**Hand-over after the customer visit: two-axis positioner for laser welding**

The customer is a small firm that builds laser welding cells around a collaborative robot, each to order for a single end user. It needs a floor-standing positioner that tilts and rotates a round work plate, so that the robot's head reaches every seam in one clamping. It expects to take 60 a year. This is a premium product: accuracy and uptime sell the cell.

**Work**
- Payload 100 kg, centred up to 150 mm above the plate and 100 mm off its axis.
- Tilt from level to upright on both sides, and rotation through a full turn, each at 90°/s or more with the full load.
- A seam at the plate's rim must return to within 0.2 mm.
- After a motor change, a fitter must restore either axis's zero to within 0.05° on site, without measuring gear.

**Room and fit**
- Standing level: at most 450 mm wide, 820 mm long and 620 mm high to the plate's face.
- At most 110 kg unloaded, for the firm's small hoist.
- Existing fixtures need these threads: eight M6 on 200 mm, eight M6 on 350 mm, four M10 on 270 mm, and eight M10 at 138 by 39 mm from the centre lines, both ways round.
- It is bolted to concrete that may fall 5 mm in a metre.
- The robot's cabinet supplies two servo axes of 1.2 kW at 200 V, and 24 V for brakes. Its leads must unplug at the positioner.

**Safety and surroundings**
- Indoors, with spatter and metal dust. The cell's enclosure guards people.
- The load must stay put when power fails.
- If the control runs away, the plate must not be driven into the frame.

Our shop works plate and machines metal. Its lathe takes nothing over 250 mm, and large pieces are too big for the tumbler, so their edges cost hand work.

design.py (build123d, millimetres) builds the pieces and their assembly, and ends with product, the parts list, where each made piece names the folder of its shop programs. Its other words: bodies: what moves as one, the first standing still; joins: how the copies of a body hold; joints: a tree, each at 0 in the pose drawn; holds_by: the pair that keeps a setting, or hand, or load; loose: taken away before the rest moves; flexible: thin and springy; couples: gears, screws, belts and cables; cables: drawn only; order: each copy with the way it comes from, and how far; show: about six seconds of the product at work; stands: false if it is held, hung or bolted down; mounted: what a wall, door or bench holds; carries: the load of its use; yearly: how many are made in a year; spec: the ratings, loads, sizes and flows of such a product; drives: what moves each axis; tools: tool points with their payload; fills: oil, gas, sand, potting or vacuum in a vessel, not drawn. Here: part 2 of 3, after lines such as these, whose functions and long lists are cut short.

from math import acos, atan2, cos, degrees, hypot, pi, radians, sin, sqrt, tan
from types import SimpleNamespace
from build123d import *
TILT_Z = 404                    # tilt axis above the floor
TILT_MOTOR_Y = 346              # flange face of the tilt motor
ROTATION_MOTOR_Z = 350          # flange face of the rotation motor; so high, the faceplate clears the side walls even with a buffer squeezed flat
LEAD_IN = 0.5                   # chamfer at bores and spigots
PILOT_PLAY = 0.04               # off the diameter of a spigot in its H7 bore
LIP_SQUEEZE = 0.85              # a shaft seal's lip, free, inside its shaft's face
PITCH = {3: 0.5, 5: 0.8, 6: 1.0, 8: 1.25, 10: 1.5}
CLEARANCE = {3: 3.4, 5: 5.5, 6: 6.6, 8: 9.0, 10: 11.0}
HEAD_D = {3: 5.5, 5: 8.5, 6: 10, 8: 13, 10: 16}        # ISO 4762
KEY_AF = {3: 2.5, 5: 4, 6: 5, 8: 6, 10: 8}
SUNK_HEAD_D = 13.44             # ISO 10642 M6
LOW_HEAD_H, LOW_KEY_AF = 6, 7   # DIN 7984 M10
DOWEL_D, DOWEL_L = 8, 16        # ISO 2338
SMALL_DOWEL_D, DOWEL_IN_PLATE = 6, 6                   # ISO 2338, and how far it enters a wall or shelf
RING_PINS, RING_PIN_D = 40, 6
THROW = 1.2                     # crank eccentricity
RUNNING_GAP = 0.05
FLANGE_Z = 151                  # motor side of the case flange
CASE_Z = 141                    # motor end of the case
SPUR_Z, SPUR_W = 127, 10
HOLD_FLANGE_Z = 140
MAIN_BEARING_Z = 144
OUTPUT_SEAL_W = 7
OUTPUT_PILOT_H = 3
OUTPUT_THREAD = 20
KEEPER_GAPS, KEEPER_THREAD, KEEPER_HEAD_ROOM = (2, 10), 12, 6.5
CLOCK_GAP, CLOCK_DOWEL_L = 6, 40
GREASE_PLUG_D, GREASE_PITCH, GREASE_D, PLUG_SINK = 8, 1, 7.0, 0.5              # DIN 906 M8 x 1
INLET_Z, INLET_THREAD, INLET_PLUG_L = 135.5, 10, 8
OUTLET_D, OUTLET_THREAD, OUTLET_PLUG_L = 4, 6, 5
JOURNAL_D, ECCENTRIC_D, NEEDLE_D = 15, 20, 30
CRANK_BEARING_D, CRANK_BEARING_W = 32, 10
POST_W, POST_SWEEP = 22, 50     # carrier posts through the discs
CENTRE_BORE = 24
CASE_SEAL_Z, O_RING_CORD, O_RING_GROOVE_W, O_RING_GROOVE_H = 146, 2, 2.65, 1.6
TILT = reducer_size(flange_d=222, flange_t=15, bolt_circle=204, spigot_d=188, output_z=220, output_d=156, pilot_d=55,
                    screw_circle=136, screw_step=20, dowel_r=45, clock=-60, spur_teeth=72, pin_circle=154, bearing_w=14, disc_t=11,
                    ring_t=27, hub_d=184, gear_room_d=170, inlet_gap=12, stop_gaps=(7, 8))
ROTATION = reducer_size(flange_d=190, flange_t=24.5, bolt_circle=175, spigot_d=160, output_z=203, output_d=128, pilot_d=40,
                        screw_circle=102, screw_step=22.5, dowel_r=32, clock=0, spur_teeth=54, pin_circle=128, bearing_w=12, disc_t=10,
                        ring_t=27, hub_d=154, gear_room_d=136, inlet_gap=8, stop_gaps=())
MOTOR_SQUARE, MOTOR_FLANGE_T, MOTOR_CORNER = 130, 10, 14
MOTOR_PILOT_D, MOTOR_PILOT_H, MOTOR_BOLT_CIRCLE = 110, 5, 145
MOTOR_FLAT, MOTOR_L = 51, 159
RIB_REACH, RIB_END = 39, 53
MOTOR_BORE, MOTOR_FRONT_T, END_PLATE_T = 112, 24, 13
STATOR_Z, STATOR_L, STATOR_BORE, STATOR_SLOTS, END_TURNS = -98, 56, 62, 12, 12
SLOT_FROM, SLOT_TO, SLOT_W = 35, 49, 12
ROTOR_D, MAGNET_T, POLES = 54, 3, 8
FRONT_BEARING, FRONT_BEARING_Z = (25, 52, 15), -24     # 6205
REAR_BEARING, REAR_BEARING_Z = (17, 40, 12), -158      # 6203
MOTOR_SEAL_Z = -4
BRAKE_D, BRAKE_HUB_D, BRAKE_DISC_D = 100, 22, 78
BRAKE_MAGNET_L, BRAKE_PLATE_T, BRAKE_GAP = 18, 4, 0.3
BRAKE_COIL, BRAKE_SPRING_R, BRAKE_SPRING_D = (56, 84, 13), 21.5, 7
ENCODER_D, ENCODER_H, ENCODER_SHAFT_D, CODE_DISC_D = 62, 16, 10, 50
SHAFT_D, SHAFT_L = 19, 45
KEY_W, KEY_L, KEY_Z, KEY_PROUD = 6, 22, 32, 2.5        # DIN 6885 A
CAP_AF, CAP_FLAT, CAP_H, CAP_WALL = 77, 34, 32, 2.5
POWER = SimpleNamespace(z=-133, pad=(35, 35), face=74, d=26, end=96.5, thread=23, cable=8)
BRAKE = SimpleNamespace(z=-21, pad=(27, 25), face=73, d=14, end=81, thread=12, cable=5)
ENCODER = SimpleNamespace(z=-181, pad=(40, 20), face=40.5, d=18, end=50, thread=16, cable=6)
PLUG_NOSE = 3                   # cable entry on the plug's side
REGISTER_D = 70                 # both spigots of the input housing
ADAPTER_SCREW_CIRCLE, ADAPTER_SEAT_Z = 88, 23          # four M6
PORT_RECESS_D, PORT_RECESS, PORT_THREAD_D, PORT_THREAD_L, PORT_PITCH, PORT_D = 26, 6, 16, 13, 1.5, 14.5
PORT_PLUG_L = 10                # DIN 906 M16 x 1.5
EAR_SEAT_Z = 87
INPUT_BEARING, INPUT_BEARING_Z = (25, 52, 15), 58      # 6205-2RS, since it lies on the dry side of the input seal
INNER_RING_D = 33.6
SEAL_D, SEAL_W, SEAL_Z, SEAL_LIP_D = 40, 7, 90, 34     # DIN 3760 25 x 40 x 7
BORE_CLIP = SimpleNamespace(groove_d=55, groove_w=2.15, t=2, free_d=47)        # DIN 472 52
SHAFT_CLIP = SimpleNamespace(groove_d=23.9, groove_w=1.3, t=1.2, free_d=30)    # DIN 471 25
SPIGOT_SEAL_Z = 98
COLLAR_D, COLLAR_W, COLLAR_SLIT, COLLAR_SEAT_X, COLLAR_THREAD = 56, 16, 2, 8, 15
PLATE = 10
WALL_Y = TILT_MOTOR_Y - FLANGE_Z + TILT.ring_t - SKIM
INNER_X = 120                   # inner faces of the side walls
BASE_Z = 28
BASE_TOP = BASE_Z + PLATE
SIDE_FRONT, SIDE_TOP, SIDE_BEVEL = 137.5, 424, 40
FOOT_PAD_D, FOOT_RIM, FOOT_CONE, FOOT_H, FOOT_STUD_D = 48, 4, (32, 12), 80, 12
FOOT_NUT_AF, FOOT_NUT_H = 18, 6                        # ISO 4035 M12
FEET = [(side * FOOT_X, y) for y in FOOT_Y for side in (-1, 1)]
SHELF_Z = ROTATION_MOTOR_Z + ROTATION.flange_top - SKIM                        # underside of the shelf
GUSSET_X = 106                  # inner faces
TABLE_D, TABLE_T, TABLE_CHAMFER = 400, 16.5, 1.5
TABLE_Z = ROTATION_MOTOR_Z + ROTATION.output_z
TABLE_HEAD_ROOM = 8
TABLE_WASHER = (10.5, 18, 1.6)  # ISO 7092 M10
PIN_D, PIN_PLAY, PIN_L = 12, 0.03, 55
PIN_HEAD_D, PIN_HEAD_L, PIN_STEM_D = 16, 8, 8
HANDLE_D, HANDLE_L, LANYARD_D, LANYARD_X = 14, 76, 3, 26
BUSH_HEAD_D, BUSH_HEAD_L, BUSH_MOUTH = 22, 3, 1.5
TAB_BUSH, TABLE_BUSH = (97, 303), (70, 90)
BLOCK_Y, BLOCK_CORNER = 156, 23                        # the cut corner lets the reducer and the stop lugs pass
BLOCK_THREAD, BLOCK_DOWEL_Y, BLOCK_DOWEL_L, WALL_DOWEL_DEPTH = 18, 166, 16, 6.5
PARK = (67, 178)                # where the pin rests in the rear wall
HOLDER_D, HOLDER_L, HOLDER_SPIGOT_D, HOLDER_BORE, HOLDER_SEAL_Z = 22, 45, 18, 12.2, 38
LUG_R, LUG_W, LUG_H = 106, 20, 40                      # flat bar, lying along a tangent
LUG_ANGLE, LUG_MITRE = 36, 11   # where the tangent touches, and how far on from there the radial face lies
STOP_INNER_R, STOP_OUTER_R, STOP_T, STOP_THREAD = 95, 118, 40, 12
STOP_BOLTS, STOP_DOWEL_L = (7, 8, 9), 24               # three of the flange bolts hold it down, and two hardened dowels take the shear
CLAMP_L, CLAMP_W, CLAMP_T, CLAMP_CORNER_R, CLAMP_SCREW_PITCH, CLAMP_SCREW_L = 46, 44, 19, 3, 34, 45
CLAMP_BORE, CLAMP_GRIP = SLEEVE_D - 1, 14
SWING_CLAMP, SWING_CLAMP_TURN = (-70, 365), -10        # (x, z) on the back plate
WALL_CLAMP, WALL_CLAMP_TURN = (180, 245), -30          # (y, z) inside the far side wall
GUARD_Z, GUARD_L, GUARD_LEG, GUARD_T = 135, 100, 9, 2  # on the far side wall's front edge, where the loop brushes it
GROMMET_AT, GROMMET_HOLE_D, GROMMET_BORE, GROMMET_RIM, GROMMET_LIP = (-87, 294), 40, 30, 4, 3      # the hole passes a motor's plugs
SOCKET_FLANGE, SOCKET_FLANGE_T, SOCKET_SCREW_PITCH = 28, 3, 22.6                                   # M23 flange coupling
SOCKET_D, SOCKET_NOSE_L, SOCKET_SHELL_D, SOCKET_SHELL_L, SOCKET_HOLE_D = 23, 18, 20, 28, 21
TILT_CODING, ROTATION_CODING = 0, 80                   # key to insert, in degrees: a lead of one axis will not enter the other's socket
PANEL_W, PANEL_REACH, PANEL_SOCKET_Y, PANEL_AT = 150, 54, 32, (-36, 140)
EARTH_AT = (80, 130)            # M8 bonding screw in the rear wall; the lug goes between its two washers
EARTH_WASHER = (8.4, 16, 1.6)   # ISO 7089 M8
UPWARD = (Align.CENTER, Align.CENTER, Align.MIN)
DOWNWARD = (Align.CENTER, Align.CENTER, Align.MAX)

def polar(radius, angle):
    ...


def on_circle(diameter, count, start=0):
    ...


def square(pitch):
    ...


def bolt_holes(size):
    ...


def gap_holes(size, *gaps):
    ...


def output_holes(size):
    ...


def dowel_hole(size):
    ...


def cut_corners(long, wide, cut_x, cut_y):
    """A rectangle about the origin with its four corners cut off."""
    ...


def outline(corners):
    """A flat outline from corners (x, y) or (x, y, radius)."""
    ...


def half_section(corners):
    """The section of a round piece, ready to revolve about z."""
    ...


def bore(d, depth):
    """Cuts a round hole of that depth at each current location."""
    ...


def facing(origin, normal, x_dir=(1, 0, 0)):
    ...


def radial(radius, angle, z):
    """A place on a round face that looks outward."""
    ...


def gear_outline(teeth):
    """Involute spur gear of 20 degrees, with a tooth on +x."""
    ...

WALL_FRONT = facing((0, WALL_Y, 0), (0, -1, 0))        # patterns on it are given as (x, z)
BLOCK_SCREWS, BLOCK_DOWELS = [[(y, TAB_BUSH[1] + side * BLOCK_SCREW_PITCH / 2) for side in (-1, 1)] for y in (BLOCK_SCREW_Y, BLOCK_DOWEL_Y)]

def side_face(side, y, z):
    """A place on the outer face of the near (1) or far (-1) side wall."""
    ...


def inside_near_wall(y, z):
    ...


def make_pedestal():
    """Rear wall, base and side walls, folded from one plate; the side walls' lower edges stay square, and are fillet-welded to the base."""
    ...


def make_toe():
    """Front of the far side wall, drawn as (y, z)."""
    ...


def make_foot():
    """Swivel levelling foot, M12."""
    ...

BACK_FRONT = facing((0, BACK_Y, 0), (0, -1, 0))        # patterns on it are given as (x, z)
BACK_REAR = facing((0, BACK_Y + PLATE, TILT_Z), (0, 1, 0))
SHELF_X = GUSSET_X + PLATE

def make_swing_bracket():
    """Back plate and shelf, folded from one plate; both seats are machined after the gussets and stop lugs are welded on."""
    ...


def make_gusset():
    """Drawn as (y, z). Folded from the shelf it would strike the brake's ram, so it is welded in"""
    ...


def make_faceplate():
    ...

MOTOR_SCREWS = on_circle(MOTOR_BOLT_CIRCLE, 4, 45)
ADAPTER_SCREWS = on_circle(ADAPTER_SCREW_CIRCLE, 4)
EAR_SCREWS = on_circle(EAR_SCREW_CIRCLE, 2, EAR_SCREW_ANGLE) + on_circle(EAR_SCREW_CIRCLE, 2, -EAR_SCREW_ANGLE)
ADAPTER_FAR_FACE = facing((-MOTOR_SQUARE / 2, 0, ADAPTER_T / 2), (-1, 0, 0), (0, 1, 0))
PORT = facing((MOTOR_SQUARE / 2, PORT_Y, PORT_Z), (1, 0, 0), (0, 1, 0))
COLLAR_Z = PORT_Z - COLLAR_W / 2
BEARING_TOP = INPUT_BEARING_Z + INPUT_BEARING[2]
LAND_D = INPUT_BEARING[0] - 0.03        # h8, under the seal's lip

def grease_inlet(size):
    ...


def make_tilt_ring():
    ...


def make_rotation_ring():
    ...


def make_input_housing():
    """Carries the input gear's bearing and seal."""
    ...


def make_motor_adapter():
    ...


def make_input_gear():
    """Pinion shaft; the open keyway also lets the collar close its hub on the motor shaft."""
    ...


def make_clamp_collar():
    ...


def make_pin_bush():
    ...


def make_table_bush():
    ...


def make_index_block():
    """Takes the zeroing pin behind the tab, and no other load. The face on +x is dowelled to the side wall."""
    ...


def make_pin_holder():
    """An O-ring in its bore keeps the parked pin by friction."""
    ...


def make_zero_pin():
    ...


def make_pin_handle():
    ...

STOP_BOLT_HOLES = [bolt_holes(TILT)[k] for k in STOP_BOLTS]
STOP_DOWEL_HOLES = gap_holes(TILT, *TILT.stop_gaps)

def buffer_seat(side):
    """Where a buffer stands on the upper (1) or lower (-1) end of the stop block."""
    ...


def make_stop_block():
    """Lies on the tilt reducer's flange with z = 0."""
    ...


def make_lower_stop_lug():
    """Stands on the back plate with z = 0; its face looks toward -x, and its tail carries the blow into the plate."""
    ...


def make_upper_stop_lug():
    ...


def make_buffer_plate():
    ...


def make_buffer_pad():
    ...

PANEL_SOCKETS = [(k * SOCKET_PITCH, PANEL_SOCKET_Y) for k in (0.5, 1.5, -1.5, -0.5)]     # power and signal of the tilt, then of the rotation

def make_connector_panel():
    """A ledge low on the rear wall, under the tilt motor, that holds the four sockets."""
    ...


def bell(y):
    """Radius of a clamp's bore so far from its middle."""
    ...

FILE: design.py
def make_cable_clamp():
    """One half of a bell-mouthed clamp; the sleeved cables run along y on the face z = 0."""
    end, grip = CLAMP_W / 2, CLAMP_GRIP / 2
    with BuildPart() as clamp:
        with BuildSketch():
            RectangleRounded(CLAMP_L, CLAMP_W, CLAMP_CORNER_R)
            with GridLocations(CLAMP_SCREW_PITCH, 0, 2, 1):
                Circle(CLEARANCE[5] / 2, mode=Mode.SUBTRACT)
        extrude(amount=-CLAMP_T)
        with BuildSketch():
            with BuildLine():
                Polyline((bell(end), -end), (0, -end), (0, end), (bell(end), end))
                Line((bell(grip), -grip), (bell(grip), grip))
                for way in (-1, 1):
                    TangentArc((bell(grip), way * grip), (bell(end), way * end), tangent=(0, way))
            make_face()
        revolve(axis=Axis.Y, mode=Mode.SUBTRACT)
    return clamp.part


def make_edge_guard():
    """Clip-on strip; the plate's edge lies on y = 0, with the plate toward +y."""
    with BuildPart() as guard:
        extrude(outline([(-PLATE / 2 - GUARD_T, GUARD_LEG), (-PLATE / 2 - GUARD_T, -GUARD_T, 2 * GUARD_T), (PLATE / 2 + GUARD_T, -GUARD_T, 2 * GUARD_T),
                         (PLATE / 2 + GUARD_T, GUARD_LEG)]), GUARD_L, dir=(0, 0, 1))
        Box(PLATE, GUARD_LEG, GUARD_L, align=(Align.CENTER, Align.MIN, Align.MIN), mode=Mode.SUBTRACT)
    return guard.part


def make_grommet():
    """Open rubber grommet; the wall lies between z = 0 and its thickness."""
    hole_r, rim_r = GROMMET_HOLE_D / 2, GROMMET_HOLE_D / 2 + GROMMET_RIM
    with BuildPart() as grommet:
        revolve(half_section([(GROMMET_BORE / 2, -GROMMET_LIP, 1.5), (rim_r, -GROMMET_LIP, 1.5), (rim_r, 0), (hole_r, 0), (hole_r, PLATE), (rim_r, PLATE),
                              (rim_r, PLATE + GROMMET_LIP, 1.5), (GROMMET_BORE / 2, PLATE + GROMMET_LIP, 1.5)]), Axis.Z)
    return grommet.part


def make_cable_socket(coding):
    """M23 flange coupling: the flange lies on z = 0, the cable enters its shell from -z."""
    with BuildPart() as socket:
        with BuildSketch():
            RectangleRounded(SOCKET_FLANGE, SOCKET_FLANGE, 3)
            with Locations(square(SOCKET_SCREW_PITCH)):
                Circle(CLEARANCE[3] / 2, mode=Mode.SUBTRACT)
        extrude(amount=SOCKET_FLANGE_T)
        Cylinder(SOCKET_D / 2, SOCKET_NOSE_L, align=UPWARD)
        Cylinder(SOCKET_SHELL_D / 2, SOCKET_SHELL_L, align=DOWNWARD)
        with Locations((0, 0, SOCKET_NOSE_L)):
            bore(SOCKET_D - 4, SOCKET_NOSE_L / 2)
        with Locations(Rot(0, 0, coding) * Pos(SOCKET_D / 2 - 2, 0, SOCKET_NOSE_L)):
            Box(2, 2, SOCKET_NOSE_L / 2, align=DOWNWARD)
    return socket.part


def make_plug(outlet):
    """Keyed angle plug, standing on its socket's pad; the cable leaves toward -x."""
    height = outlet.end - outlet.face
    with BuildPart() as plug:
        revolve(half_section([(0, 0), (outlet.d / 2, 0), (outlet.d / 2, height, LEAD_IN), (0, height)]), Axis.Z)
        with Locations(facing((0, 0, height / 2), (-1, 0, 0), (0, 1, 0))):
            Cylinder(outlet.cable / 2 + 1, outlet.d / 2 + PLUG_NOSE, align=UPWARD)
        Cylinder(outlet.thread / 2, height / 2, align=UPWARD, mode=Mode.SUBTRACT)
    return plug.part


# ================================================================ Bearings, seals and fasteners (bought)
def tube(inner_d, outer_d, width):
    with BuildPart() as ring:
        Cylinder(outer_d / 2, width, align=UPWARD)
        Cylinder(inner_d / 2, width, align=UPWARD, mode=Mode.SUBTRACT)
    return ring.part


def make_inner_race(inner_d, outer_d, width):
    """Inner ring of a ball bearing, with its balls."""
    section, pitch_r = (outer_d - inner_d) / 2, (outer_d + inner_d) / 4
    with BuildPart() as race:
        add(tube(inner_d, inner_d + 0.7 * section, width))
        with Locations((0, 0, width / 2)):
            with PolarLocations(pitch_r, min(int(2 * pi * pitch_r / (0.85 * section)), 24)):
                Sphere(0.28 * section, rotation=(0, 0, 90))
    return race.part


def make_outer_race(inner_d, outer_d, width):
    section, pitch_r = (outer_d - inner_d) / 2, (outer_d + inner_d) / 4
    with BuildPart() as race:
        add(tube(outer_d - 0.7 * section, outer_d, width))
        with Locations((0, 0, width / 2)):
            Torus(pitch_r, 0.28 * section + RUNNING_GAP, mode=Mode.SUBTRACT)
    return race.part


def make_lip_seal(shaft_d, outer_d, width):
    """Radial shaft seal, DIN 3760; its open side faces +z, and its lip is drawn free."""
    shaft_r, outer_r = shaft_d / 2, outer_d / 2
    with BuildPart() as seal:
        revolve(half_section([(shaft_r + 1, 0), (outer_r, 0), (outer_r, width), (outer_r - 1.5, width), (outer_r - 1.5, 1.5), (shaft_r + 2.5, 1.5),
                              (shaft_r + 2.5, width - 1), (shaft_r + 0.6, width - 1), (shaft_r - LIP_SQUEEZE, width - 2.5)]), Axis.Z)
    return seal.part


def make_o_ring(inner_d):
    with BuildPart() as ring:
        Torus((inner_d + O_RING_CORD) / 2, O_RING_CORD / 2)
    return ring.part


def make_circlip(clip):
    with BuildPart() as ring:
        add(tube(*sorted((clip.groove_d, clip.free_d)), clip.t))
        Box(clip.free_d / 6, clip.groove_d, clip.t, align=(Align.CENTER, Align.MIN, Align.MIN), mode=Mode.SUBTRACT)
    return ring.part


def hex_socket(across_flats, z, depth):
    """Cuts a hexagon socket down from z."""
    extrude(Plane.XY.offset(z) * outline(on_circle(2 * across_flats / sqrt(3), 6)), depth, dir=(0, 0, -1), mode=Mode.SUBTRACT)


def make_cap_screw(d, length, low=False):
    """ISO 4762, or with a low head DIN 7984."""
    head, key = (LOW_HEAD_H, LOW_KEY_AF) if low else (d, KEY_AF[d])
    with BuildPart() as screw:
        revolve(half_section([(0, -length), (d / 2, -length, d / 14), (d / 2, 0), (HEAD_D[d] / 2, 0), (HEAD_D[d] / 2, head, d / 10), (0, head)]), Axis.Z)
        hex_socket(key, head, 0.75 * head if low else 0.55 * head)
    return screw.part


def make_sunk_screw(length):
    """ISO 10642 M6."""
    with BuildPart() as screw:
        revolve(half_section([(0, -length), (3, -length, 0.6), (3, 3 - SUNK_HEAD_D / 2), (SUNK_HEAD_D / 2, 0), (0, 0)]), Axis.Z)
        hex_socket(4, 0, 2.6)
    return screw.part


def make_nut(d, across_flats, height):
    corner_r = across_flats / sqrt(3)
    bevel = (corner_r - across_flats / 2) * 0.8
    with BuildPart() as nut:
        with BuildSketch():
            RegularPolygon(corner_r, 6)
        extrude(amount=height)
        revolve(half_section([(d / 2, 0), (across_flats / 2 - 0.1, 0), (corner_r + 0.1, bevel), (corner_r + 0.1, height - bevel),
                              (across_flats / 2 - 0.1, height), (d / 2, height)]), Axis.Z, mode=Mode.INTERSECT)
    return nut.part


def make_screw_plug(d, length):
    """DIN 906."""
    with BuildPart() as plug:
        revolve(half_section([(0, -length), (d / 2, -length, LEAD_IN), (d / 2, 0), (0, 0)]), Axis.Z)
        hex_socket(d / 2, 0, length / 2)
    return plug.part


def make_dowel(d, length):
    """ISO 2338, or hardened ISO 8734."""
    with BuildPart() as dowel:
        revolve(half_section([(0, 0), (d / 2, 0, d / 10), (d / 2, length, d / 10), (0, length)]), Axis.Z)
    return dowel.part


# ================================================================ Servo motor (bought)
END_PLATE_Z = END_PLATE_T - MOTOR_L
ARMATURE_Z = END_PLATE_Z + BRAKE_MAGNET_L + BRAKE_GAP
BRAKE_DISC_Z = ARMATURE_Z + BRAKE_PLATE_T + RUNNING_GAP
BRAKE_PLATE_Z = BRAKE_DISC_Z + BRAKE_PLATE_T + RUNNING_GAP
BRAKE_POSTS = on_circle(BRAKE_D - 8, 3)
BRAKE_SPRINGS = on_circle(2 * BRAKE_SPRING_R, 6)
ENCODER_TOP = -MOTOR_L - ENCODER_H
MOTOR_OCTAGON = cut_corners(MOTOR_SQUARE, MOTOR_SQUARE, *[(MOTOR_SQUARE - MOTOR_FLAT) / 2] * 2)


def outlet_face(outlet):
    return facing((0, -outlet.face, outlet.z), (0, -1, 0))


def socket_on(outlet, pad_t):
    """Adds an outlet's pad and its threaded socket."""
    with Locations(outlet_face(outlet)):
        Box(*outlet.pad, pad_t, align=DOWNWARD)
        Cylinder(outlet.thread / 2, (outlet.end - outlet.face) / 2, align=UPWARD)


def make_motor_housing():
    with BuildPart() as housing:
        extrude(outline(cut_corners(MOTOR_SQUARE, MOTOR_SQUARE, MOTOR_CORNER, MOTOR_CORNER)), MOTOR_FLANGE_T, dir=(0, 0, -1))
        extrude(outline(MOTOR_OCTAGON), MOTOR_L, dir=(0, 0, -1))
        with BuildSketch():             # one short rib on each flat
            with PolarLocations(0, 4):
                Rectangle(MOTOR_SQUARE / 2, RIB_REACH, align=(Align.MIN, Align.MIN))
        extrude(amount=-RIB_END)
        Cylinder((MOTOR_PILOT_D - PILOT_PLAY) / 2, MOTOR_PILOT_H, align=UPWARD)
        for outlet in (POWER, BRAKE):
            socket_on(outlet, outlet.face - MOTOR_SQUARE / 2)
        bearing_top = FRONT_BEARING_Z + FRONT_BEARING[2]
        revolve(half_section([(0, -MOTOR_L), (MOTOR_BORE / 2, -MOTOR_L), (MOTOR_BORE / 2, -MOTOR_FRONT_T), (FRONT_BEARING[1] / 2, -MOTOR_FRONT_T),
                              (FRONT_BEARING[1] / 2, bearing_top), (SEAL_LIP_D / 2 + 2, bearing_top), (SEAL_LIP_D / 2 + 2, MOTOR_SEAL_Z), (SEAL_D / 2, MOTOR_SEAL_Z),
                              (SEAL_D / 2, MOTOR_PILOT_H), (0, MOTOR_PILOT_H)]), Axis.Z, mode=Mode.SUBTRACT)
        with Locations(MOTOR_SCREWS):
            bore(CLEARANCE[8], MOTOR_FLANGE_T)
    return housing.part


def make_motor_end_plate():
    with BuildPart() as plate:
        revolve(half_section([(MOTOR_BORE / 2, -MOTOR_L), (MOTOR_BORE / 2, END_PLATE_Z), (REAR_BEARING[1] / 2, END_PLATE_Z),
                              (REAR_BEARING[1] / 2, REAR_BEARING_Z), (REAR_BEARING[1] / 2 - 4, REAR_BEARING_Z), (REAR_BEARING[1] / 2 - 4, -MOTOR_L)]), Axis.Z)
    return plate.part


def stator_slots():
    with BuildSketch(Plane.XY.offset(STATOR_Z)) as slots:
        with PolarLocations((SLOT_FROM + SLOT_TO) / 2, STATOR_SLOTS):
            Rectangle(SLOT_TO - SLOT_FROM, SLOT_W)
    return slots.sketch


def make_stator_core():
    with BuildPart() as core:
        with BuildSketch(Plane.XY.offset(STATOR_Z)):
            Circle(MOTOR_BORE / 2)
            Circle(STATOR_BORE / 2, mode=Mode.SUBTRACT)
            with PolarLocations(STATOR_BORE / 2, STATOR_SLOTS):
                Rectangle(SLOT_W, 3, mode=Mode.SUBTRACT)
        extrude(amount=STATOR_L)
        extrude(stator_slots(), STATOR_L, mode=Mode.SUBTRACT)
    return core.part


def make_stator_winding():
    with BuildPart() as winding:
        extrude(stator_slots(), STATOR_L)
        for z, way in ((STATOR_Z, -1), (STATOR_Z + STATOR_L, 1)):
            crown = z + way * END_TURNS
            revolve(half_section([(SLOT_FROM - 1, z), (SLOT_TO + 2, z), (SLOT_TO + 2, crown, 4), (SLOT_FROM - 1, crown, 4)]), Axis.Z)
    return winding.part


def key_outline():
    with BuildSketch(Plane.XZ.offset(-SHAFT_D / 2 - KEY_PROUD)) as key:
        with Locations((0, KEY_Z)):
            SlotOverall(KEY_L, KEY_W - PILOT_PLAY, rotation=90)
    return key.sketch


def make_motor_shaft():
    """Shaft and rotor core."""
    steps = [(ENCODER_SHAFT_D, ENCODER_TOP + 3), (REAR_BEARING[0], REAR_BEARING_Z), (BRAKE_HUB_D, END_PLATE_Z), (30, STATOR_Z - END_TURNS),
             (ROTOR_D, STATOR_Z), (30, STATOR_Z + STATOR_L), (FRONT_BEARING[0], FRONT_BEARING_Z), (SHAFT_D - 0.02, MOTOR_PILOT_H), (0, SHAFT_L)]
    with BuildPart() as shaft:
        for (d, start), (_, end) in zip(steps, steps[1:]):
            with Locations((0, 0, start)):
                Cylinder(d / 2, end - start, align=UPWARD)
        chamfer(shaft.edges().sort_by(Axis.Z)[-1], LEAD_IN)
        extrude(key_outline(), KEY_W, mode=Mode.SUBTRACT)
    return shaft.part


def make_motor_key():
    with BuildPart() as key:
        extrude(key_outline(), KEY_W)
    return key.part


def make_rotor_magnets():
    with BuildPart() as magnets:
        with BuildSketch(Plane.XY.offset(STATOR_Z)):
            Circle(ROTOR_D / 2 + MAGNET_T)
            Circle(ROTOR_D / 2, mode=Mode.SUBTRACT)
            with PolarLocations(ROTOR_D / 2 + MAGNET_T, POLES):
                Rectangle(2 * MAGNET_T - 1, 3, mode=Mode.SUBTRACT)
        extrude(amount=STATOR_L)
    return magnets.part


def make_brake_magnet():
    """Magnet pot, with the posts that carry the brake's fixed plate."""
    inner_d, outer_d, depth = BRAKE_COIL
    face = END_PLATE_Z + BRAKE_MAGNET_L
    with BuildPart() as magnet:
        revolve(half_section([(BRAKE_HUB_D / 2 + 4, END_PLATE_Z), (BRAKE_D / 2, END_PLATE_Z), (BRAKE_D / 2, face), (outer_d / 2, face), (outer_d / 2, face - depth),
                              (inner_d / 2, face - depth), (inner_d / 2, face), (BRAKE_HUB_D / 2 + 4, face)]), Axis.Z)
        with Locations([(x, y, face) for x, y in BRAKE_SPRINGS]):
            bore(BRAKE_SPRING_D + 0.5, depth)
        with Locations([(x, y, face) for x, y in BRAKE_POSTS]):
            Cylinder(3, BRAKE_PLATE_Z - face, align=UPWARD)
        with Locations((0, 0, BRAKE_PLATE_Z)):
            add(tube(BRAKE_HUB_D + 14, BRAKE_D, BRAKE_PLATE_T))
    return magnet.part


def make_brake_armature():
    with BuildPart() as armature:
        with BuildSketch(Plane.XY.offset(ARMATURE_Z)):
            Circle(BRAKE_D / 2)
            Circle(BRAKE_HUB_D / 2 + 4, mode=Mode.SUBTRACT)
            with Locations(BRAKE_POSTS):
                Circle(3, mode=Mode.SUBTRACT)
        extrude(amount=BRAKE_PLATE_T)
    return armature.part


def make_encoder_body():
    with BuildPart() as body:
        revolve(half_section([(ENCODER_SHAFT_D, -MOTOR_L), (ENCODER_D / 2, -MOTOR_L), (ENCODER_D / 2, ENCODER_TOP), (ENCODER_D / 2 - 3, ENCODER_TOP),
                              (ENCODER_D / 2 - 3, -MOTOR_L - 5), (ENCODER_SHAFT_D, -MOTOR_L - 5)]), Axis.Z)
    return body.part


def make_encoder_board():
    """With its read head over the code disc, and its chips behind."""
    with BuildPart() as board:
        Cylinder(ENCODER_D / 2, 1.6, align=DOWNWARD)
        with Locations((CODE_DISC_D / 2 - 5, 0, 0)):
            Box(8, 10, 3, align=UPWARD)
        with Locations((0, 0, -1.6)):
            with PolarLocations(16, 3):
                Box(12, 12, 2, align=DOWNWARD)
    return board.part


def make_encoder_cap():
    def octagon(across):
        return Plane.XY.offset(-MOTOR_L) * outline(cut_corners(across, across, *[(across - CAP_FLAT * across / CAP_AF) / 2] * 2))

    with BuildPart() as cap:
        extrude(octagon(CAP_AF), CAP_H, dir=(0, 0, -1))
        with Locations((0, -ENCODER.face, -MOTOR_L)):
            Box(ENCODER.pad[0], 8, CAP_H, align=(Align.CENTER, Align.MIN, Align.MAX))
        socket_on(ENCODER, 2)
        extrude(octagon(CAP_AF - 2 * CAP_WALL), CAP_H - CAP_WALL, dir=(0, 0, -1), mode=Mode.SUBTRACT)
    return cap.part


# ================================================================ Cycloidal reducers (bought), drawn with their cranks on y
def cranks(size):
    return on_circle(2 * size.crank_r, 2, 90)


def ring_pins(size):
    return on_circle(size.pin_circle, RING_PINS)


def posts(size, play=0):
    """The carrier's two posts, or with play the discs' windows for them."""
    with BuildSketch() as sketch:
        for middle in (180, 360):
            SlotArc(Edge.make_three_point_arc(*[polar(size.crank_r + 2, middle + k * POST_SWEEP / 2) for k in (-1, 0, 1)]), POST_W + 2 * play)
    return sketch.sketch


def grease_outlet(size):
    """Opposite the inlet: on the tilt at the top, on the rotation just under the seal, so that the air leaves first."""
    return radial(size.spigot_d / 2, size.gaps[size.inlet_gap][1] - 180 - size.clock, size.seal_z - OUTLET_D / 2)


def make_reducer_case(size):
    spigot_r, flange_r, seat_r = (size.spigot_d - PILOT_PLAY) / 2, size.flange_d / 2, size.bearing_d / 2
    flange_top, front = size.flange_top, size.seal_z + OUTPUT_SEAL_W
    with BuildPart() as case:
        revolve(half_section([(seat_r, CASE_Z), (spigot_r, CASE_Z, 1), (spigot_r, FLANGE_Z), (flange_r, FLANGE_Z, LEAD_IN), (flange_r, flange_top, LEAD_IN),
                              (spigot_r, flange_top), (spigot_r, front, 1), (seat_r, front), (seat_r, size.pins_to), (size.pin_circle / 2, size.pins_to),
                              (size.pin_circle / 2, size.pins_from), (seat_r, size.pins_from)]), Axis.Z)
        with BuildSketch(Plane.XZ):
            with Locations((size.spigot_d / 2, CASE_SEAL_Z)):
                Rectangle(2 * O_RING_GROOVE_H, O_RING_GROOVE_W)
        revolve(axis=Axis.Z, mode=Mode.SUBTRACT)
        with Locations([(x, y, size.pins_to) for x, y in ring_pins(size)]):
            bore(RING_PIN_D, size.pins_to - size.pins_from)
        with Locations(Rot(0, 0, -size.clock)):
            with Locations([(x, y, flange_top) for x, y in bolt_holes(size)]):
                bore(CLEARANCE[8], size.flange_t)
            with Locations([(x, y, flange_top) for x, y in gap_holes(size, CLOCK_GAP)]):
                bore(SMALL_DOWEL_D, size.flange_t)
            with Locations([(x, y, FLANGE_Z + KEEPER_THREAD) for x, y in gap_holes(size, *KEEPER_GAPS)]):
                bore(6, KEEPER_THREAD)
            for x, y in gap_holes(size, *size.stop_gaps):
                with Locations((x, y, flange_top)):
                    bore(DOWEL_D, STOP_DOWEL_L / 2)
        with Locations(grease_outlet(size)):
            bore(GREASE_PLUG_D, OUTLET_THREAD)
            bore(OUTLET_D, spigot_r - seat_r + 1)
    return case.part


def make_ring_pin(size):
    with BuildPart() as pin:
        Cylinder(RING_PIN_D / 2, size.pins_to - size.pins_from, align=UPWARD)
    return pin.part


def make_carrier(size):
    """Output flange and posts."""
    shoulder, pilot_r = size.pins_to + size.bearing_w, (size.pilot_d - PILOT_PLAY) / 2
    with BuildPart() as carrier:
        revolve(half_section([(0, size.pins_to), (size.journal_d / 2, size.pins_to), (size.journal_d / 2, shoulder), (size.journal_d / 2 + 4, shoulder),
                              (size.output_d / 2, shoulder + 2), (size.output_d / 2, size.output_z, LEAD_IN), (pilot_r, size.output_z),
                              (pilot_r, size.output_z + OUTPUT_PILOT_H, LEAD_IN), (0, size.output_z + OUTPUT_PILOT_H)]), Axis.Z)
        extrude(Plane.XY.offset(size.pins_from) * posts(size), size.pins_to - size.pins_from, dir=(0, 0, 1))
        with Locations([(x, y, size.pins_to + CRANK_BEARING_W + 1) for x, y in cranks(size)]):
            bore(CRANK_BEARING_D, CRANK_BEARING_W + 1)
        with Locations([(*polar(*screw), size.output_z) for screw in size.screws]):
            bore(10, OUTPUT_THREAD)
        with Locations((-size.dowel_r, 0, size.output_z)):
            bore(DOWEL_D, DOWEL_L / 2)
    return carrier.part


def make_hold_flange(size):
    with BuildPart() as flange:
        revolve(half_section([(CENTRE_BORE / 2, HOLD_FLANGE_Z), (size.journal_d / 2 + 4, HOLD_FLANGE_Z), (size.journal_d / 2 + 4, MAIN_BEARING_Z),
                              (size.journal_d / 2, MAIN_BEARING_Z), (size.journal_d / 2, size.pins_from), (CENTRE_BORE / 2, size.pins_from)]), Axis.Z)
        with Locations([(x, y, size.pins_from) for x, y in cranks(size)]):
            CounterBoreHole(CRANK_BEARING_D / 2 - 2, CRANK_BEARING_D / 2, CRANK_BEARING_W, size.pins_from - HOLD_FLANGE_Z)
    return flange.part


def make_cycloid_disc(size):
    """One lobe fewer than there are pins; drawn thrown toward +x."""
    lobes, radius, offset = RING_PINS - 1, size.pin_circle / 2, RING_PIN_D / 2 + RUNNING_GAP

    def flank(turn):
        """Where the disc touches a pin whose centre has come so far along its path."""
        centre = Vector(*polar(radius, turn)) - Vector(*polar(THROW, RING_PINS * turn))
        normal = Vector(*polar(radius, turn)) - Vector(*polar(THROW * RING_PINS, RING_PINS * turn))
        return centre - normal.normalized() * offset

    shares = (-0.5, -0.38, -0.28, -0.2, -0.14, -0.09, -0.045, 0, 0.045, 0.09, 0.14, 0.2, 0.28, 0.38, 0.5)
    lobe = Spline(*[flank(360 * share / lobes) for share in shares]).edge()
    with BuildPart() as disc:
        with BuildSketch():
            add(Face(Wire([lobe.rotate(Axis.Z, 360 * k / lobes) for k in range(lobes)])))
            Circle(CENTRE_BORE / 2, mode=Mode.SUBTRACT)
            with Locations(cranks(size)):
                Circle(NEEDLE_D / 2, mode=Mode.SUBTRACT)
            add(posts(size, THROW + 0.5), mode=Mode.SUBTRACT)
        extrude(amount=size.disc_t)
    return disc.part


def make_crankshaft(size):
    with BuildPart() as crank:
        with Locations((0, 0, SPUR_Z)):
            Cylinder(JOURNAL_D / 2, size.pins_to + CRANK_BEARING_W - SPUR_Z, align=UPWARD)
        with Locations([(way * THROW, 0, z) for way, z in zip((1, -1), size.disc_z)]):
            Cylinder(ECCENTRIC_D / 2, size.disc_t, align=UPWARD)
        with Locations((JOURNAL_D / 2 - 1.5, 0, SPUR_Z)):       # flat that drives it
            Box(2, JOURNAL_D, SPUR_W, align=(Align.MIN, Align.CENTER, Align.MIN), mode=Mode.SUBTRACT)
    return crank.part


def make_spur_gear(size):
    """A tooth points at the pinion from either crank."""
    with BuildPart() as gear:
        with BuildSketch(Plane.XY.offset(SPUR_Z)):
            add(gear_outline(size.spur_teeth), rotation=90)
        extrude(amount=SPUR_W)
        with BuildSketch(Plane.XY.offset(SPUR_Z)):
            Circle(JOURNAL_D / 2)
            with Locations((JOURNAL_D / 2 - 1.5, 0)):
                Rectangle(2, JOURNAL_D, align=(Align.MIN, Align.CENTER), mode=Mode.SUBTRACT)
        extrude(amount=SPUR_W, mode=Mode.SUBTRACT)
    return gear.part


def make_needle_cage(size):
    roller_r = (NEEDLE_D - ECCENTRIC_D) / 4 - RUNNING_GAP / 2
    pitch_r = NEEDLE_D / 2 - roller_r
    with BuildPart() as cage:
        with BuildSketch():
            Circle(NEEDLE_D / 2)
            Circle(pitch_r + 1, mode=Mode.SUBTRACT)
            with PolarLocations(pitch_r - 0.01, 12):
                Circle(roller_r - 0.01)
        extrude(amount=size.disc_t)
    return cage.part


def make_taper_ring(outer):
    """Cup or cone of a crank's tapered roller bearing; the cone's large end is at z = 0."""
    wall = CRANK_BEARING_D / 2 if outer else JOURNAL_D / 2
    race = CRANK_BEARING_D / 2 - 2 - (0 if outer else RUNNING_GAP)
    with BuildPart() as ring:
        revolve(half_section([(wall, 0), (race, 0), (race - 2.5, CRANK_BEARING_W), (wall, CRANK_BEARING_W)]), Axis.Z)
    return ring.part


# ================================================================ Places
TILT_DRIVE = facing((0, TILT_MOTOR_Y, TILT_Z), (0, -1, 0))
ROTATION_DRIVE = Pos(0, 0, ROTATION_MOTOR_Z)
DRIVES = (TILT_DRIVE, ROTATION_DRIVE)                  # copy 1 belongs to the tilt, copy 2 to the rotation
MOTORS = (TILT_DRIVE * Rot(0, 0, 180), ROTATION_DRIVE)
TILT_GEAR = TILT_DRIVE * Rot(0, 0, TILT.clock)
ROTATION_GEAR = ROTATION_DRIVE * Rot(0, 0, ROTATION.clock)
OVER = Rot(180, 0, 0)
WALL_BACK_Y = WALL_Y + PLATE
PIN_AT = facing((PARK[0], WALL_BACK_Y + HOLDER_L, PARK[1]), (0, 1, 0))
HOLDER_AT = PIN_AT * Pos(0, 0, -HOLDER_L)
PANEL = Pos(PANEL_AT[0], WALL_BACK_Y, PANEL_AT[1])
CLAMPS = (facing((CLAMP_T - INNER_X, *WALL_CLAMP), (1, 0, 0), (0, 1, 0)) * Rot(0, 0, WALL_CLAMP_TURN),
          BACK_FRONT * Pos(*SWING_CLAMP, CLAMP_T) * Rot(0, 0, SWING_CLAMP_TURN),
          TILT_DRIVE * ADAPTER_FAR_FACE * Pos(0, 0, CLAMP_T))
SOCKETS = [PANEL * Pos(x, y) * OVER for x, y in PANEL_SOCKETS]
EARTH = facing((EARTH_AT[0], WALL_BACK_Y, EARTH_AT[1]), (0, 1, 0))
STOP_AT = TILT_DRIVE * Pos(0, 0, TILT.flange_top)
BUFFERS = [STOP_AT * buffer_seat(side) for side in (1, -1)]
SIZED_DRIVES = ((TILT_DRIVE, TILT), (ROTATION_DRIVE, ROTATION))
CLOCK_DOWEL_Z = (FLANGE_Z - TILT.ring_t - DOWEL_IN_PLATE, ROTATION.flange_top + DOWEL_IN_PLATE - CLOCK_DOWEL_L)
TABLE_SEAT_Z = TABLE_Z + TABLE_T - TABLE_HEAD_ROOM


def at(frames, points, z, turn=Location()):
    """Places at height z, for each of the points in each of the frames."""
    return [frame * Pos(x, y, z) * turn for frame in frames for x, y in points]


def plug_places(outlet):
    """Both plugs of one kind, each turned so that its cable leaves toward the far side."""
    return [motor * outlet_face(outlet) * Rot(0, 0, turn) for motor, turn in zip(MOTORS, (180, 0))]


def main_bearing_places(gear, size):
    return [gear * Pos(0, 0, z) for z in (MAIN_BEARING_Z, size.pins_to)]


def disc_places(gear, size):
    return [gear * Rot(0, 0, turn) * Pos(THROW, 0, z) for turn, z in zip((0, 180), size.disc_z)]


def needle_places(gear, size):
    return at(disc_places(gear, size), cranks(size), 0)


def taper_places(gear, size):
    return [gear * Pos(x, y, z) * turn for x, y in cranks(size) for z, turn in ((size.pins_from, OVER), (size.pins_to, Location()))]


def each(places, part):
    return [place * part for place in places]


def in_drives(part, z=0):
    return each(at(DRIVES, [(0, 0)], z), part)


def in_motors(part, z=0):
    return each(at(MOTORS, [(0, 0)], z), part)


def main_bearing(size):
    return size.journal_d, size.bearing_d, size.bearing_w


if __name__ == "__main__":
    assembly = Compound(children=[
        Location() * make_pedestal(),  # Pedestal-1
        Location(Plane.YZ.offset(-INNER_X - PLATE)) * make_toe(),  # Toe-1
        *each(at([Location()], FEET, 0), make_foot()),  # Levelling foot

        *each([Pos(x, y, z) for z in (BASE_Z - FOOT_NUT_H, BASE_TOP) for x, y in FEET], make_nut(FOOT_STUD_D, FOOT_NUT_AF, FOOT_NUT_H)),  # Foot nut
        Pos(TAB_BUSH[0], BLOCK_Y, TAB_BUSH[1]) * make_index_block(),  # Index block-1
        *each([side_face(1, y, z) for y, z in BLOCK_SCREWS], make_sunk_screw(25)),  # Block screw
        *each([inside_near_wall(y, z) * Pos(0, 0, -DOWEL_IN_PLATE) for y, z in BLOCK_DOWELS], make_dowel(SMALL_DOWEL_D, BLOCK_DOWEL_L)),  # Block dowel
        STOP_AT * make_stop_block(),  # Stop block-1
        *each(BUFFERS, make_buffer_plate()),  # Buffer plate
        *each(BUFFERS, make_buffer_pad()),  # Buffer pad
        *each(at([STOP_AT], STOP_DOWEL_HOLES, -STOP_DOWEL_L / 2), make_dowel(DOWEL_D, STOP_DOWEL_L)),  # Stop dowel
        *each(at([STOP_AT], STOP_BOLT_HOLES, STOP_T), make_cap_screw(8, 100)),  # Stop bolt
        HOLDER_AT * make_pin_holder(),  # Pin holder-1
        HOLDER_AT * Pos(0, 0, HOLDER_SEAL_Z) * make_o_ring(PIN_D - 0.5),  # Holder O-ring-1
        PIN_AT * make_zero_pin(),  # Zero pin-1
        Pos(PARK[0], WALL_BACK_Y + HOLDER_L + PIN_HEAD_L + HANDLE_D / 2, PARK[1]) * Rot(0, 90, 0) * make_pin_handle(),  # Pin handle-1

        Location() * make_swing_bracket(),  # Swing bracket-1
        *each([Location(Plane.YZ.offset(x)) for x in (GUSSET_X, -SHELF_X)], make_gusset()),  # Gusset
        BACK_REAR * Rot(0, 0, LUG_ANGLE - 90) * Pos(0, LUG_R) * make_lower_stop_lug(),  # Lower stop lug-1
        BACK_REAR * Rot(0, 0, 90 - LUG_ANGLE) * Pos(0, -LUG_R) * make_upper_stop_lug(),  # Upper stop lug-1
        BACK_FRONT * Pos(*TAB_BUSH, BUSH_HEAD_L) * make_pin_bush(),  # Pin bush-1
        *each(at([BACK_FRONT * Pos(0, TILT_Z)], output_holes(TILT), 0), make_cap_screw(10, 25)),  # Bracket screw
        Pos(0, 0, TABLE_Z) * make_faceplate(),  # Faceplate-1
        Pos(*TABLE_BUSH, TABLE_Z + TABLE_T) * make_table_bush(),  # Table bush-1
        *each(at([Location()], output_holes(ROTATION), TABLE_SEAT_Z), tube(*TABLE_WASHER)),  # Faceplate washer
        *each(at([Location()], output_holes(ROTATION), TABLE_SEAT_Z + TABLE_WASHER[2]), make_cap_screw(10, 25, low=True)),  # Faceplate screw
        *each([drive * Pos(*dowel_hole(size), size.output_z - DOWEL_L / 2) for drive, size in SIZED_DRIVES], make_dowel(DOWEL_D, DOWEL_L)),  # Output dowel

        TILT_DRIVE * make_tilt_ring(),  # Tilt ring-1
        ROTATION_DRIVE * make_rotation_ring(),  # Rotation ring-1
        TILT_DRIVE * Pos(0, 0, CASE_SEAL_Z) * make_o_ring(TILT.spigot_d - 2 * O_RING_CORD),  # Tilt O-ring-1
        ROTATION_DRIVE * Pos(0, 0, CASE_SEAL_Z) * make_o_ring(ROTATION.spigot_d - 2 * O_RING_CORD),  # Rotation O-ring-1
        *each(at([STOP_AT], [hole for hole in bolt_holes(TILT) if hole not in STOP_BOLT_HOLES], 0), make_cap_screw(8, 60)),  # Tilt bolt
        *each(at([Location()], bolt_holes(ROTATION), SHELF_Z + PLATE), make_cap_screw(8, 75)),  # Rotation bolt
        *each(at([TILT_DRIVE], bolt_holes(TILT), TILT_MOTOR_Y - WALL_BACK_Y, OVER), make_nut(8, 13, 6.8)),  # Flange nut
        *each(at([ROTATION_DRIVE], bolt_holes(ROTATION), FLANGE_Z - ROTATION.ring_t, OVER), make_nut(8, 13, 6.8)),  # Flange nut
        *each([place for drive, size in SIZED_DRIVES for place in at([drive], gap_holes(size, *KEEPER_GAPS), FLANGE_Z - size.ring_t + KEEPER_HEAD_ROOM, OVER)],
              make_cap_screw(6, 30)),  # Keeper screw
        *each([drive * Pos(*gap_holes(size, CLOCK_GAP)[0], z) for (drive, size), z in zip(SIZED_DRIVES, CLOCK_DOWEL_Z)], make_dowel(SMALL_DOWEL_D, CLOCK_DOWEL_L)),  # Clock dowel
        *each([drive * grease_inlet(size) * Pos(0, 0, -PLUG_SINK) for drive, size in SIZED_DRIVES], make_screw_plug(GREASE_PLUG_D, INLET_PLUG_L)),  # Grease plug
        *in_drives(make_input_housing()),  # Input housing
        *in_drives(make_o_ring(REGISTER_D - 2 * O_RING_CORD), SPIGOT_SEAL_Z),  # Housing O-ring
        *each(at(DRIVES, EAR_SCREWS, EAR_SEAT_Z, OVER), make_cap_screw(8, 20)),  # Housing screw
        *in_drives(make_lip_seal(LAND_D, SEAL_D, SEAL_W), SEAL_Z),  # Input seal
        *in_drives(tube(INPUT_BEARING[0], INNER_RING_D, INPUT_BEARING[2]), INPUT_BEARING_Z),  # Input bearing inner ring
        *in_drives(tube(INNER_RING_D + 2 * RUNNING_GAP, *INPUT_BEARING[1:]), INPUT_BEARING_Z),  # Input bearing outer ring
        *in_drives(make_circlip(BORE_CLIP), INPUT_BEARING_Z - BORE_CLIP.t),  # Bore circlip
        *in_drives(make_circlip(SHAFT_CLIP), BEARING_TOP),  # Shaft circlip
        *in_drives(make_input_gear()),  # Input gear
        *in_drives(make_clamp_collar(), COLLAR_Z),  # Clamp collar
        *each([drive * PORT * Pos(0, 0, COLLAR_SEAT_X - MOTOR_SQUARE / 2) for drive in DRIVES], make_cap_screw(6, 20)),  # Collar screw
        *in_drives(make_motor_adapter()),  # Motor adapter
        *each(at(DRIVES, ADAPTER_SCREWS, ADAPTER_SEAT_Z, OVER), make_cap_screw(6, 30)),  # Adapter screw
        *each([drive * PORT * Pos(0, 0, -PORT_RECESS) for drive in DRIVES], make_screw_plug(PORT_THREAD_D, PORT_PLUG_L)),  # Port plug
        *each(at(DRIVES, MOTOR_SCREWS, -MOTOR_FLANGE_T, OVER), make_cap_screw(8, 25)),  # Motor screw

        *in_motors(make_motor_housing()),  # Motor housing
        *in_motors(make_motor_end_plate()),  # Motor end plate
        *in_motors(make_stator_core()),  # Stator core
        *in_motors(make_stator_winding()),  # Stator winding
        *in_drives(make_motor_shaft()),  # Motor shaft
        *in_drives(make_motor_key()),  # Motor key
        *in_drives(make_rotor_magnets()),  # Rotor magnets
        *in_drives(make_inner_race(*FRONT_BEARING), FRONT_BEARING_Z),  # Front inner race
        *in_motors(make_outer_race(*FRONT_BEARING), FRONT_BEARING_Z),  # Front outer race
        *in_drives(make_inner_race(*REAR_BEARING), REAR_BEARING_Z),  # Rear inner race
        *in_motors(make_outer_race(*REAR_BEARING), REAR_BEARING_Z),  # Rear outer race
        *in_motors(make_lip_seal(FRONT_BEARING[0], SEAL_D, SEAL_W), MOTOR_SEAL_Z),  # Motor seal
        *in_motors(make_brake_magnet()),  # Brake magnet
        *in_motors(tube(*BRAKE_COIL), END_PLATE_Z + BRAKE_MAGNET_L - BRAKE_COIL[2]),  # Brake coil
        *in_motors(make_brake_armature()),  # Brake armature
        *each(at(MOTORS, BRAKE_SPRINGS, ARMATURE_Z, OVER), tube(BRAKE_SPRING_D - 2.5, BRAKE_SPRING_D, BRAKE_COIL[2] + BRAKE_GAP)),  # Brake spring
        *in_drives(tube(BRAKE_HUB_D, BRAKE_DISC_D, BRAKE_PLATE_T), BRAKE_DISC_Z),  # Brake disc
        *in_motors(make_encoder_body()),  # Encoder body
        *in_drives(tube(ENCODER_SHAFT_D, CODE_DISC_D, 1.5), ENCODER_TOP + 4),  # Code disc
        *in_motors(make_encoder_board(), ENCODER_TOP),  # Encoder board
        *in_motors(make_encoder_cap()),  # Encoder cap

        TILT_GEAR * make_reducer_case(TILT),  # Tilt case-1
        TILT_GEAR * grease_outlet(TILT) * Pos(0, 0, -PLUG_SINK) * make_screw_plug(GREASE_PLUG_D, OUTLET_PLUG_L),  # Tilt outlet plug-1
        *each(at([TILT_GEAR], ring_pins(TILT), TILT.pins_from), make_ring_pin(TILT)),  # Tilt ring pin
        *each(main_bearing_places(TILT_GEAR, TILT), make_outer_race(*main_bearing(TILT))),  # Tilt outer race
        *each(main_bearing_places(TILT_GEAR, TILT), make_inner_race(*main_bearing(TILT))),  # Tilt inner race
        TILT_GEAR * Pos(0, 0, TILT.seal_z + OUTPUT_SEAL_W) * OVER * make_lip_seal(TILT.output_d, TILT.bearing_d, OUTPUT_SEAL_W),  # Tilt output seal-1
        TILT_GEAR * make_carrier(TILT),  # Tilt carrier-1
        TILT_GEAR * make_hold_flange(TILT),  # Tilt hold flange-1
        *each(disc_places(TILT_GEAR, TILT), make_cycloid_disc(TILT)),  # Tilt cycloid disc
        *each(needle_places(TILT_GEAR, TILT), make_needle_cage(TILT)),  # Tilt needle cage
        *each(at([TILT_GEAR], cranks(TILT), 0), make_crankshaft(TILT)),  # Tilt crankshaft
        *each(at([TILT_GEAR], cranks(TILT), 0), make_spur_gear(TILT)),  # Tilt spur gear
        *each(taper_places(TILT_GEAR, TILT), make_taper_ring(outer=True)),  # Tilt taper cup
        *each(taper_places(TILT_GEAR, TILT), make_taper_ring(outer=False)),  # Tilt taper cone

        ROTATION_GEAR * make_reducer_case(ROTATION),  # Rotation case-1
        ROTATION_GEAR * grease_outlet(ROTATION) * Pos(0, 0, -PLUG_SINK) * make_screw_plug(GREASE_PLUG_D, OUTLET_PLUG_L),  # Rotation outlet plug-1
        *each(at([ROTATION_GEAR], ring_pins(ROTATION), ROTATION.pins_from), make_ring_pin(ROTATION)),  # Rotation ring pin
        *each(main_bearing_places(ROTATION_GEAR, ROTATION), make_outer_race(*main_bearing(ROTATION))),  # Rotation outer race
        *each(main_bearing_places(ROTATION_GEAR, ROTATION), make_inner_race(*main_bearing(ROTATION))),  # Rotation inner race
        ROTATION_GEAR * Pos(0, 0, ROTATION.seal_z + OUTPUT_SEAL_W) * OVER * make_lip_seal(ROTATION.output_d, ROTATION.bearing_d, OUTPUT_SEAL_W),  # Rotation output seal-1
        ROTATION_GEAR * make_carrier(ROTATION),  # Rotation carrier-1
        ROTATION_GEAR * make_hold_flange(ROTATION),  # Rotation hold flange-1
        *each(disc_places(ROTATION_GEAR, ROTATION), make_cycloid_disc(ROTATION)),  # Rotation cycloid disc
        *each(needle_places(ROTATION_GEAR, ROTATION), make_needle_cage(ROTATION)),  # Rotation needle cage
        *each(at([ROTATION_GEAR], cranks(ROTATION), 0), make_crankshaft(ROTATION)),  # Rotation crankshaft
        *each(at([ROTATION_GEAR], cranks(ROTATION), 0), make_spur_gear(ROTATION)),  # Rotation spur gear
        *each(taper_places(ROTATION_GEAR, ROTATION), make_taper_ring(outer=True)),  # Rotation taper cup
        *each(taper_places(ROTATION_GEAR, ROTATION), make_taper_ring(outer=False)),  # Rotation taper cone

        *each(plug_places(POWER), make_plug(POWER)),  # Power plug
        *each(plug_places(BRAKE), make_plug(BRAKE)),  # Brake plug
        *each(plug_places(ENCODER), make_plug(ENCODER)),  # Encoder plug
        *each([clamp * turn for clamp in CLAMPS for turn in (Location(), OVER)], make_cable_clamp()),  # Cable clamp
        *each(at(CLAMPS, on_circle(CLAMP_SCREW_PITCH, 2), CLAMP_T), make_cap_screw(5, CLAMP_SCREW_L)),  # Clamp screw
        Pos(-INNER_X - PLATE / 2, SIDE_FRONT, GUARD_Z) * make_edge_guard(),  # Edge guard-1
        PANEL * make_connector_panel(),  # Connector panel-1
        WALL_FRONT * Pos(*GROMMET_AT, -PLATE) * make_grommet(),  # Cable grommet-1
        SOCKETS[0] * make_cable_socket(TILT_CODING),  # Power socket-1
        SOCKETS[1] * make_cable_socket(TILT_CODING),  # Signal socket-1
        SOCKETS[2] * make_cable_socket(ROTATION_CODING),  # Rotation power socket-1
        SOCKETS[3] * make_cable_socket(ROTATION_CODING),  # Rotation signal socket-1
        *each(at(SOCKETS, square(SOCKET_SCREW_PITCH), SOCKET_FLANGE_T), make_cap_screw(3, 8)),  # Socket screw
        *each([EARTH * Pos(0, 0, k * EARTH_WASHER[2]) for k in (0, 1)], tube(*EARTH_WASHER)),  # Earth washer
        EARTH * Pos(0, 0, 2 * EARTH_WASHER[2]) * make_cap_screw(8, 12),  # Earth screw-1
    ])


# ================================================================ Product
def copies(name, first, last=None):
    return [f"{name}-{k}" for k in range(first, (last or first) + 1)]


def share(name, count, axis):
    """The copies of a piece that both drives have, count in each: those of the tilt (1) or the rotation (2)."""
    return copies(name, count * (axis - 1) + 1, count * axis)


def made(folder, material, finish, *threads):
    return {"folder": folder, "material": material, "finish": finish, **({"threads": list(threads)} if threads else {})}


def bought(name, finish, material=None, grams=None, threads=None):
    words = {"bought": name, "finish": finish, "material": material, "grams": grams, "threads": threads}
    return {word: value for word, value in words.items() if value}


def thread(male, d, pitch, start, end):
    return {"male": male, "d": d, "pitch": pitch, "from": list(start), "to": list(end)}


def socket_thread(outlet):
    return thread(True, outlet.thread, 1, (0, -outlet.face, outlet.z), (0, -(outlet.face + outlet.end) / 2, outlet.z))


def plug_piece(name, outlet, finish, grams):
    return bought(name, finish, "zinc", grams, [thread(False, outlet.thread, 1, (0, 0, 0), (0, 0, (outlet.end - outlet.face) / 2))])


def socket_piece(poles, coding):
    return bought(f"keyed flange socket M23, coded {coding} degrees, {poles}", "nickel", "zinc", 80)


POWER_POLES, SIGNAL_POLES = "6 poles, 630 V 30 A, with two-hole cable gland", "12 poles, 160 V 7 A, with cable gland"
BLUE, BLACK, RED = "#0c56b8 paint", "#161616 paint", "#d40f0f plastic"
ANODISED, BLACKENED, STEEL, RUBBER = "#161616 anodised", "blackened steel", "steel", "black rubber"
SERVO = "AC servo motor 200 V 1.2 kW 3000 rpm, 130 flange, with 24 V spring brake of 8 N m and absolute encoder"
BUFFER = "round bump stop 25 x 12, polyurethane 60 Shore D bonded to steel, stud M6"
SEALED_BEARING = "deep groove ball bearing 6205-2RS, 25 x 52 x 15, sealed and greased for life"
# Parts of the motor: finish, material, grams, and how many there are in one motor
MOTOR_FIXED = {"Motor housing": (BLACK, "aluminium", 2480, 1), "Motor end plate": (BLACK, "aluminium", 300, 1), "Stator core": (STEEL, "steel", 2000, 1),
               "Stator winding": ("copper", "copper", 1050, 1), "Front outer race": (STEEL, "steel", 70, 1), "Rear outer race": (STEEL, "steel", 36, 1),
               "Motor seal": (RUBBER, "rubber NBR", 8, 1), "Brake magnet": (STEEL, "steel", 880, 1), "Brake coil": ("copper", "copper", 210, 1),
               "Brake armature": (STEEL, "steel", 220, 1), "Brake spring": (STEEL, "spring steel", 2, 6), "Encoder body": ("aluminium", "aluminium", 52, 1),
               "Encoder board": ("green plastic", "FR4", 12, 1), "Encoder cap": (RED, "PA6-GF30", 48, 1)}
MOTOR_TURNING = {"Motor shaft": (STEEL, "steel", 1500, 1), "Motor key": (STEEL, "steel", 6, 1), "Rotor magnets": ("nickel", "steel", 200, 1),
                 "Front inner race": (STEEL, "steel", 60, 1), "Rear inner race": (STEEL, "steel", 30, 1), "Brake disc": ("dark grey plastic", "bakelite", 40, 1),
                 "Code disc": ("clear", "glass", 7, 1)}
# Parts of a reducer: finish, grams in the tilt and in the rotation size, and how many there are
REDUCER_PARTS = {"case": (BLACK, (4400, 3640), 1), "outlet plug": (BLACKENED, (2, 2), 1),
                 "ring pin": (STEEL, (5, 5), RING_PINS), "outer race": (STEEL, (230, 160), 2), "output seal": (RUBBER, (45, 38), 1),
                 "carrier": (BLACK, (5110, 2250), 1), "hold flange": (STEEL, (1890, 1070), 1), "inner race": (STEEL, (265, 200), 2), "taper cup": (STEEL, (23, 23), 4),
                 "cycloid disc": (STEEL, (1010, 530), 2), "needle cage": (STEEL, (22, 20), 4), "crankshaft": (STEEL, (113, 105), 2),
                 "spur gear": (STEEL, (305, 165), 2), "taper cone": (STEEL, (26, 26), 4)}
AXES = ((1, "Tilt", TILT), (2, "Rotation", ROTATION))


def reducer_pieces(axis, name, size):
    unit = f"cycloidal reducer {size.flange_d} mm, {size.ratio:g} to 1"
    pieces = {f"{name} {part}": bought(unit, finish, "rubber NBR" if finish == RUBBER else "steel", grams[axis - 1]) for part, (finish, grams, _) in REDUCER_PARTS.items()}
    pieces[f"{name} carrier"]["threads"] = [thread(False, 10, PITCH[10], (*polar(*screw), size.output_z), (*polar(*screw), size.output_z - OUTPUT_THREAD)) for screw in size.screws]
    keepers = [polar(radius, angle - size.clock) for radius, angle in (size.gaps[k] for k in KEEPER_GAPS)]
    pieces[f"{name} case"]["threads"] = [thread(False, 6, PITCH[6], (x, y, FLANGE_Z), (x, y, FLANGE_Z + KEEPER_THREAD)) for x, y in keepers]
    return pieces


def reducer_copies(name, *parts):
    return [copy for part in parts or REDUCER_PARTS for copy in copies(f"{name} {part}", 1, REDUCER_PARTS[part][2])]


def motor_copies(parts, axis):
    return [copy for part, (*_, count) in parts.items() for copy in share(part, count, axis)]


def drive_bodies(axis, name):
    """What spins inside one drive."""
    low = name.lower()
    bodies = {f"{low} rotor": motor_copies(MOTOR_TURNING, axis) + [f"{part}-{axis}" for part in ("Input gear", "Clamp collar", "Collar screw", "Shaft circlip", "Input bearing inner ring")]}
    for k in (1, 2):
        bodies[f"{low} crank {k}"] = [f"{name} crankshaft-{k}", f"{name} spur gear-{k}", *share(f"{name} taper cone", 2, k)]
        bodies[f"{low} disc {k}"] = [f"{name} cycloid disc-{k}", *share(f"{name} needle cage", 2, k)]
    return bodies


def hinge(name, on, moves, place, limit=None):
    joint = {"name": name, "type": "hinge", "on": on, "moves": moves, "at": list(place.position), "axis": list(Plane(place).z_dir)}
    return {**joint, "range": [-limit, limit]} if limit else joint


def drive_joints(axis, name, size, gear, fixed, output, limit):
    """Without power, the motor's spring brake holds the output through the reducer."""
    low = name.lower()
    joints = [{**hinge(low, fixed, output, gear * Pos(0, 0, size.pins_to), limit), "holds_by": [f"Brake armature-{axis}", f"Brake disc-{axis}"]},
              hinge(f"{low} rotor", fixed, f"{low} rotor", gear * Pos(0, 0, FRONT_BEARING_Z))]
    for k, (x, y), throw, z in zip((1, 2), cranks(size), (THROW, -THROW), size.disc_z):
        joints.append(hinge(f"{low} crank {k}", output, f"{low} crank {k}", gear * Pos(x, y, size.pins_to)))
        joints.append(hinge(f"{low} disc {k}", f"{low} crank {k}", f"{low} disc {k}", gear * Pos(x + throw, y, z + size.disc_t / 2)))
    return joints


def drive_couples(axis, name, size):
    """For one turn of the output the cranks turn once for each pin, while the discs only orbit."""
    low = name.lower()
    couples = [{"follows": f"{low} rotor", "drive": low, "ratio": size.ratio, "between": [f"Input gear-{axis}", f"{name} spur gear-1"], "planet": True}]
    for k in (1, 2):
        couples.append({"follows": f"{low} crank {k}", "drive": low, "ratio": -RING_PINS, "between": [f"{name} crankshaft-{k}", f"{name} carrier-1"], "unit": True})
        couples.append({"follows": f"{low} disc {k}", "drive": low, "ratio": RING_PINS, "between": [f"{name} cycloid disc-{k}", f"{name} carrier-1"], "unit": True})
    return couples


def put(names, way=None, travel=None, **words):
    return {"put": names if isinstance(names, list) else [names], **({"from": list(way), "travel": travel} if way else {}), **words}


UP, DOWN, FRONT, REAR, NEAR, FAR = (0, 0, 1), (0, 0, -1), (0, -1, 0), (0, 1, 0), (1, 0, 0), (-1, 0, 0)
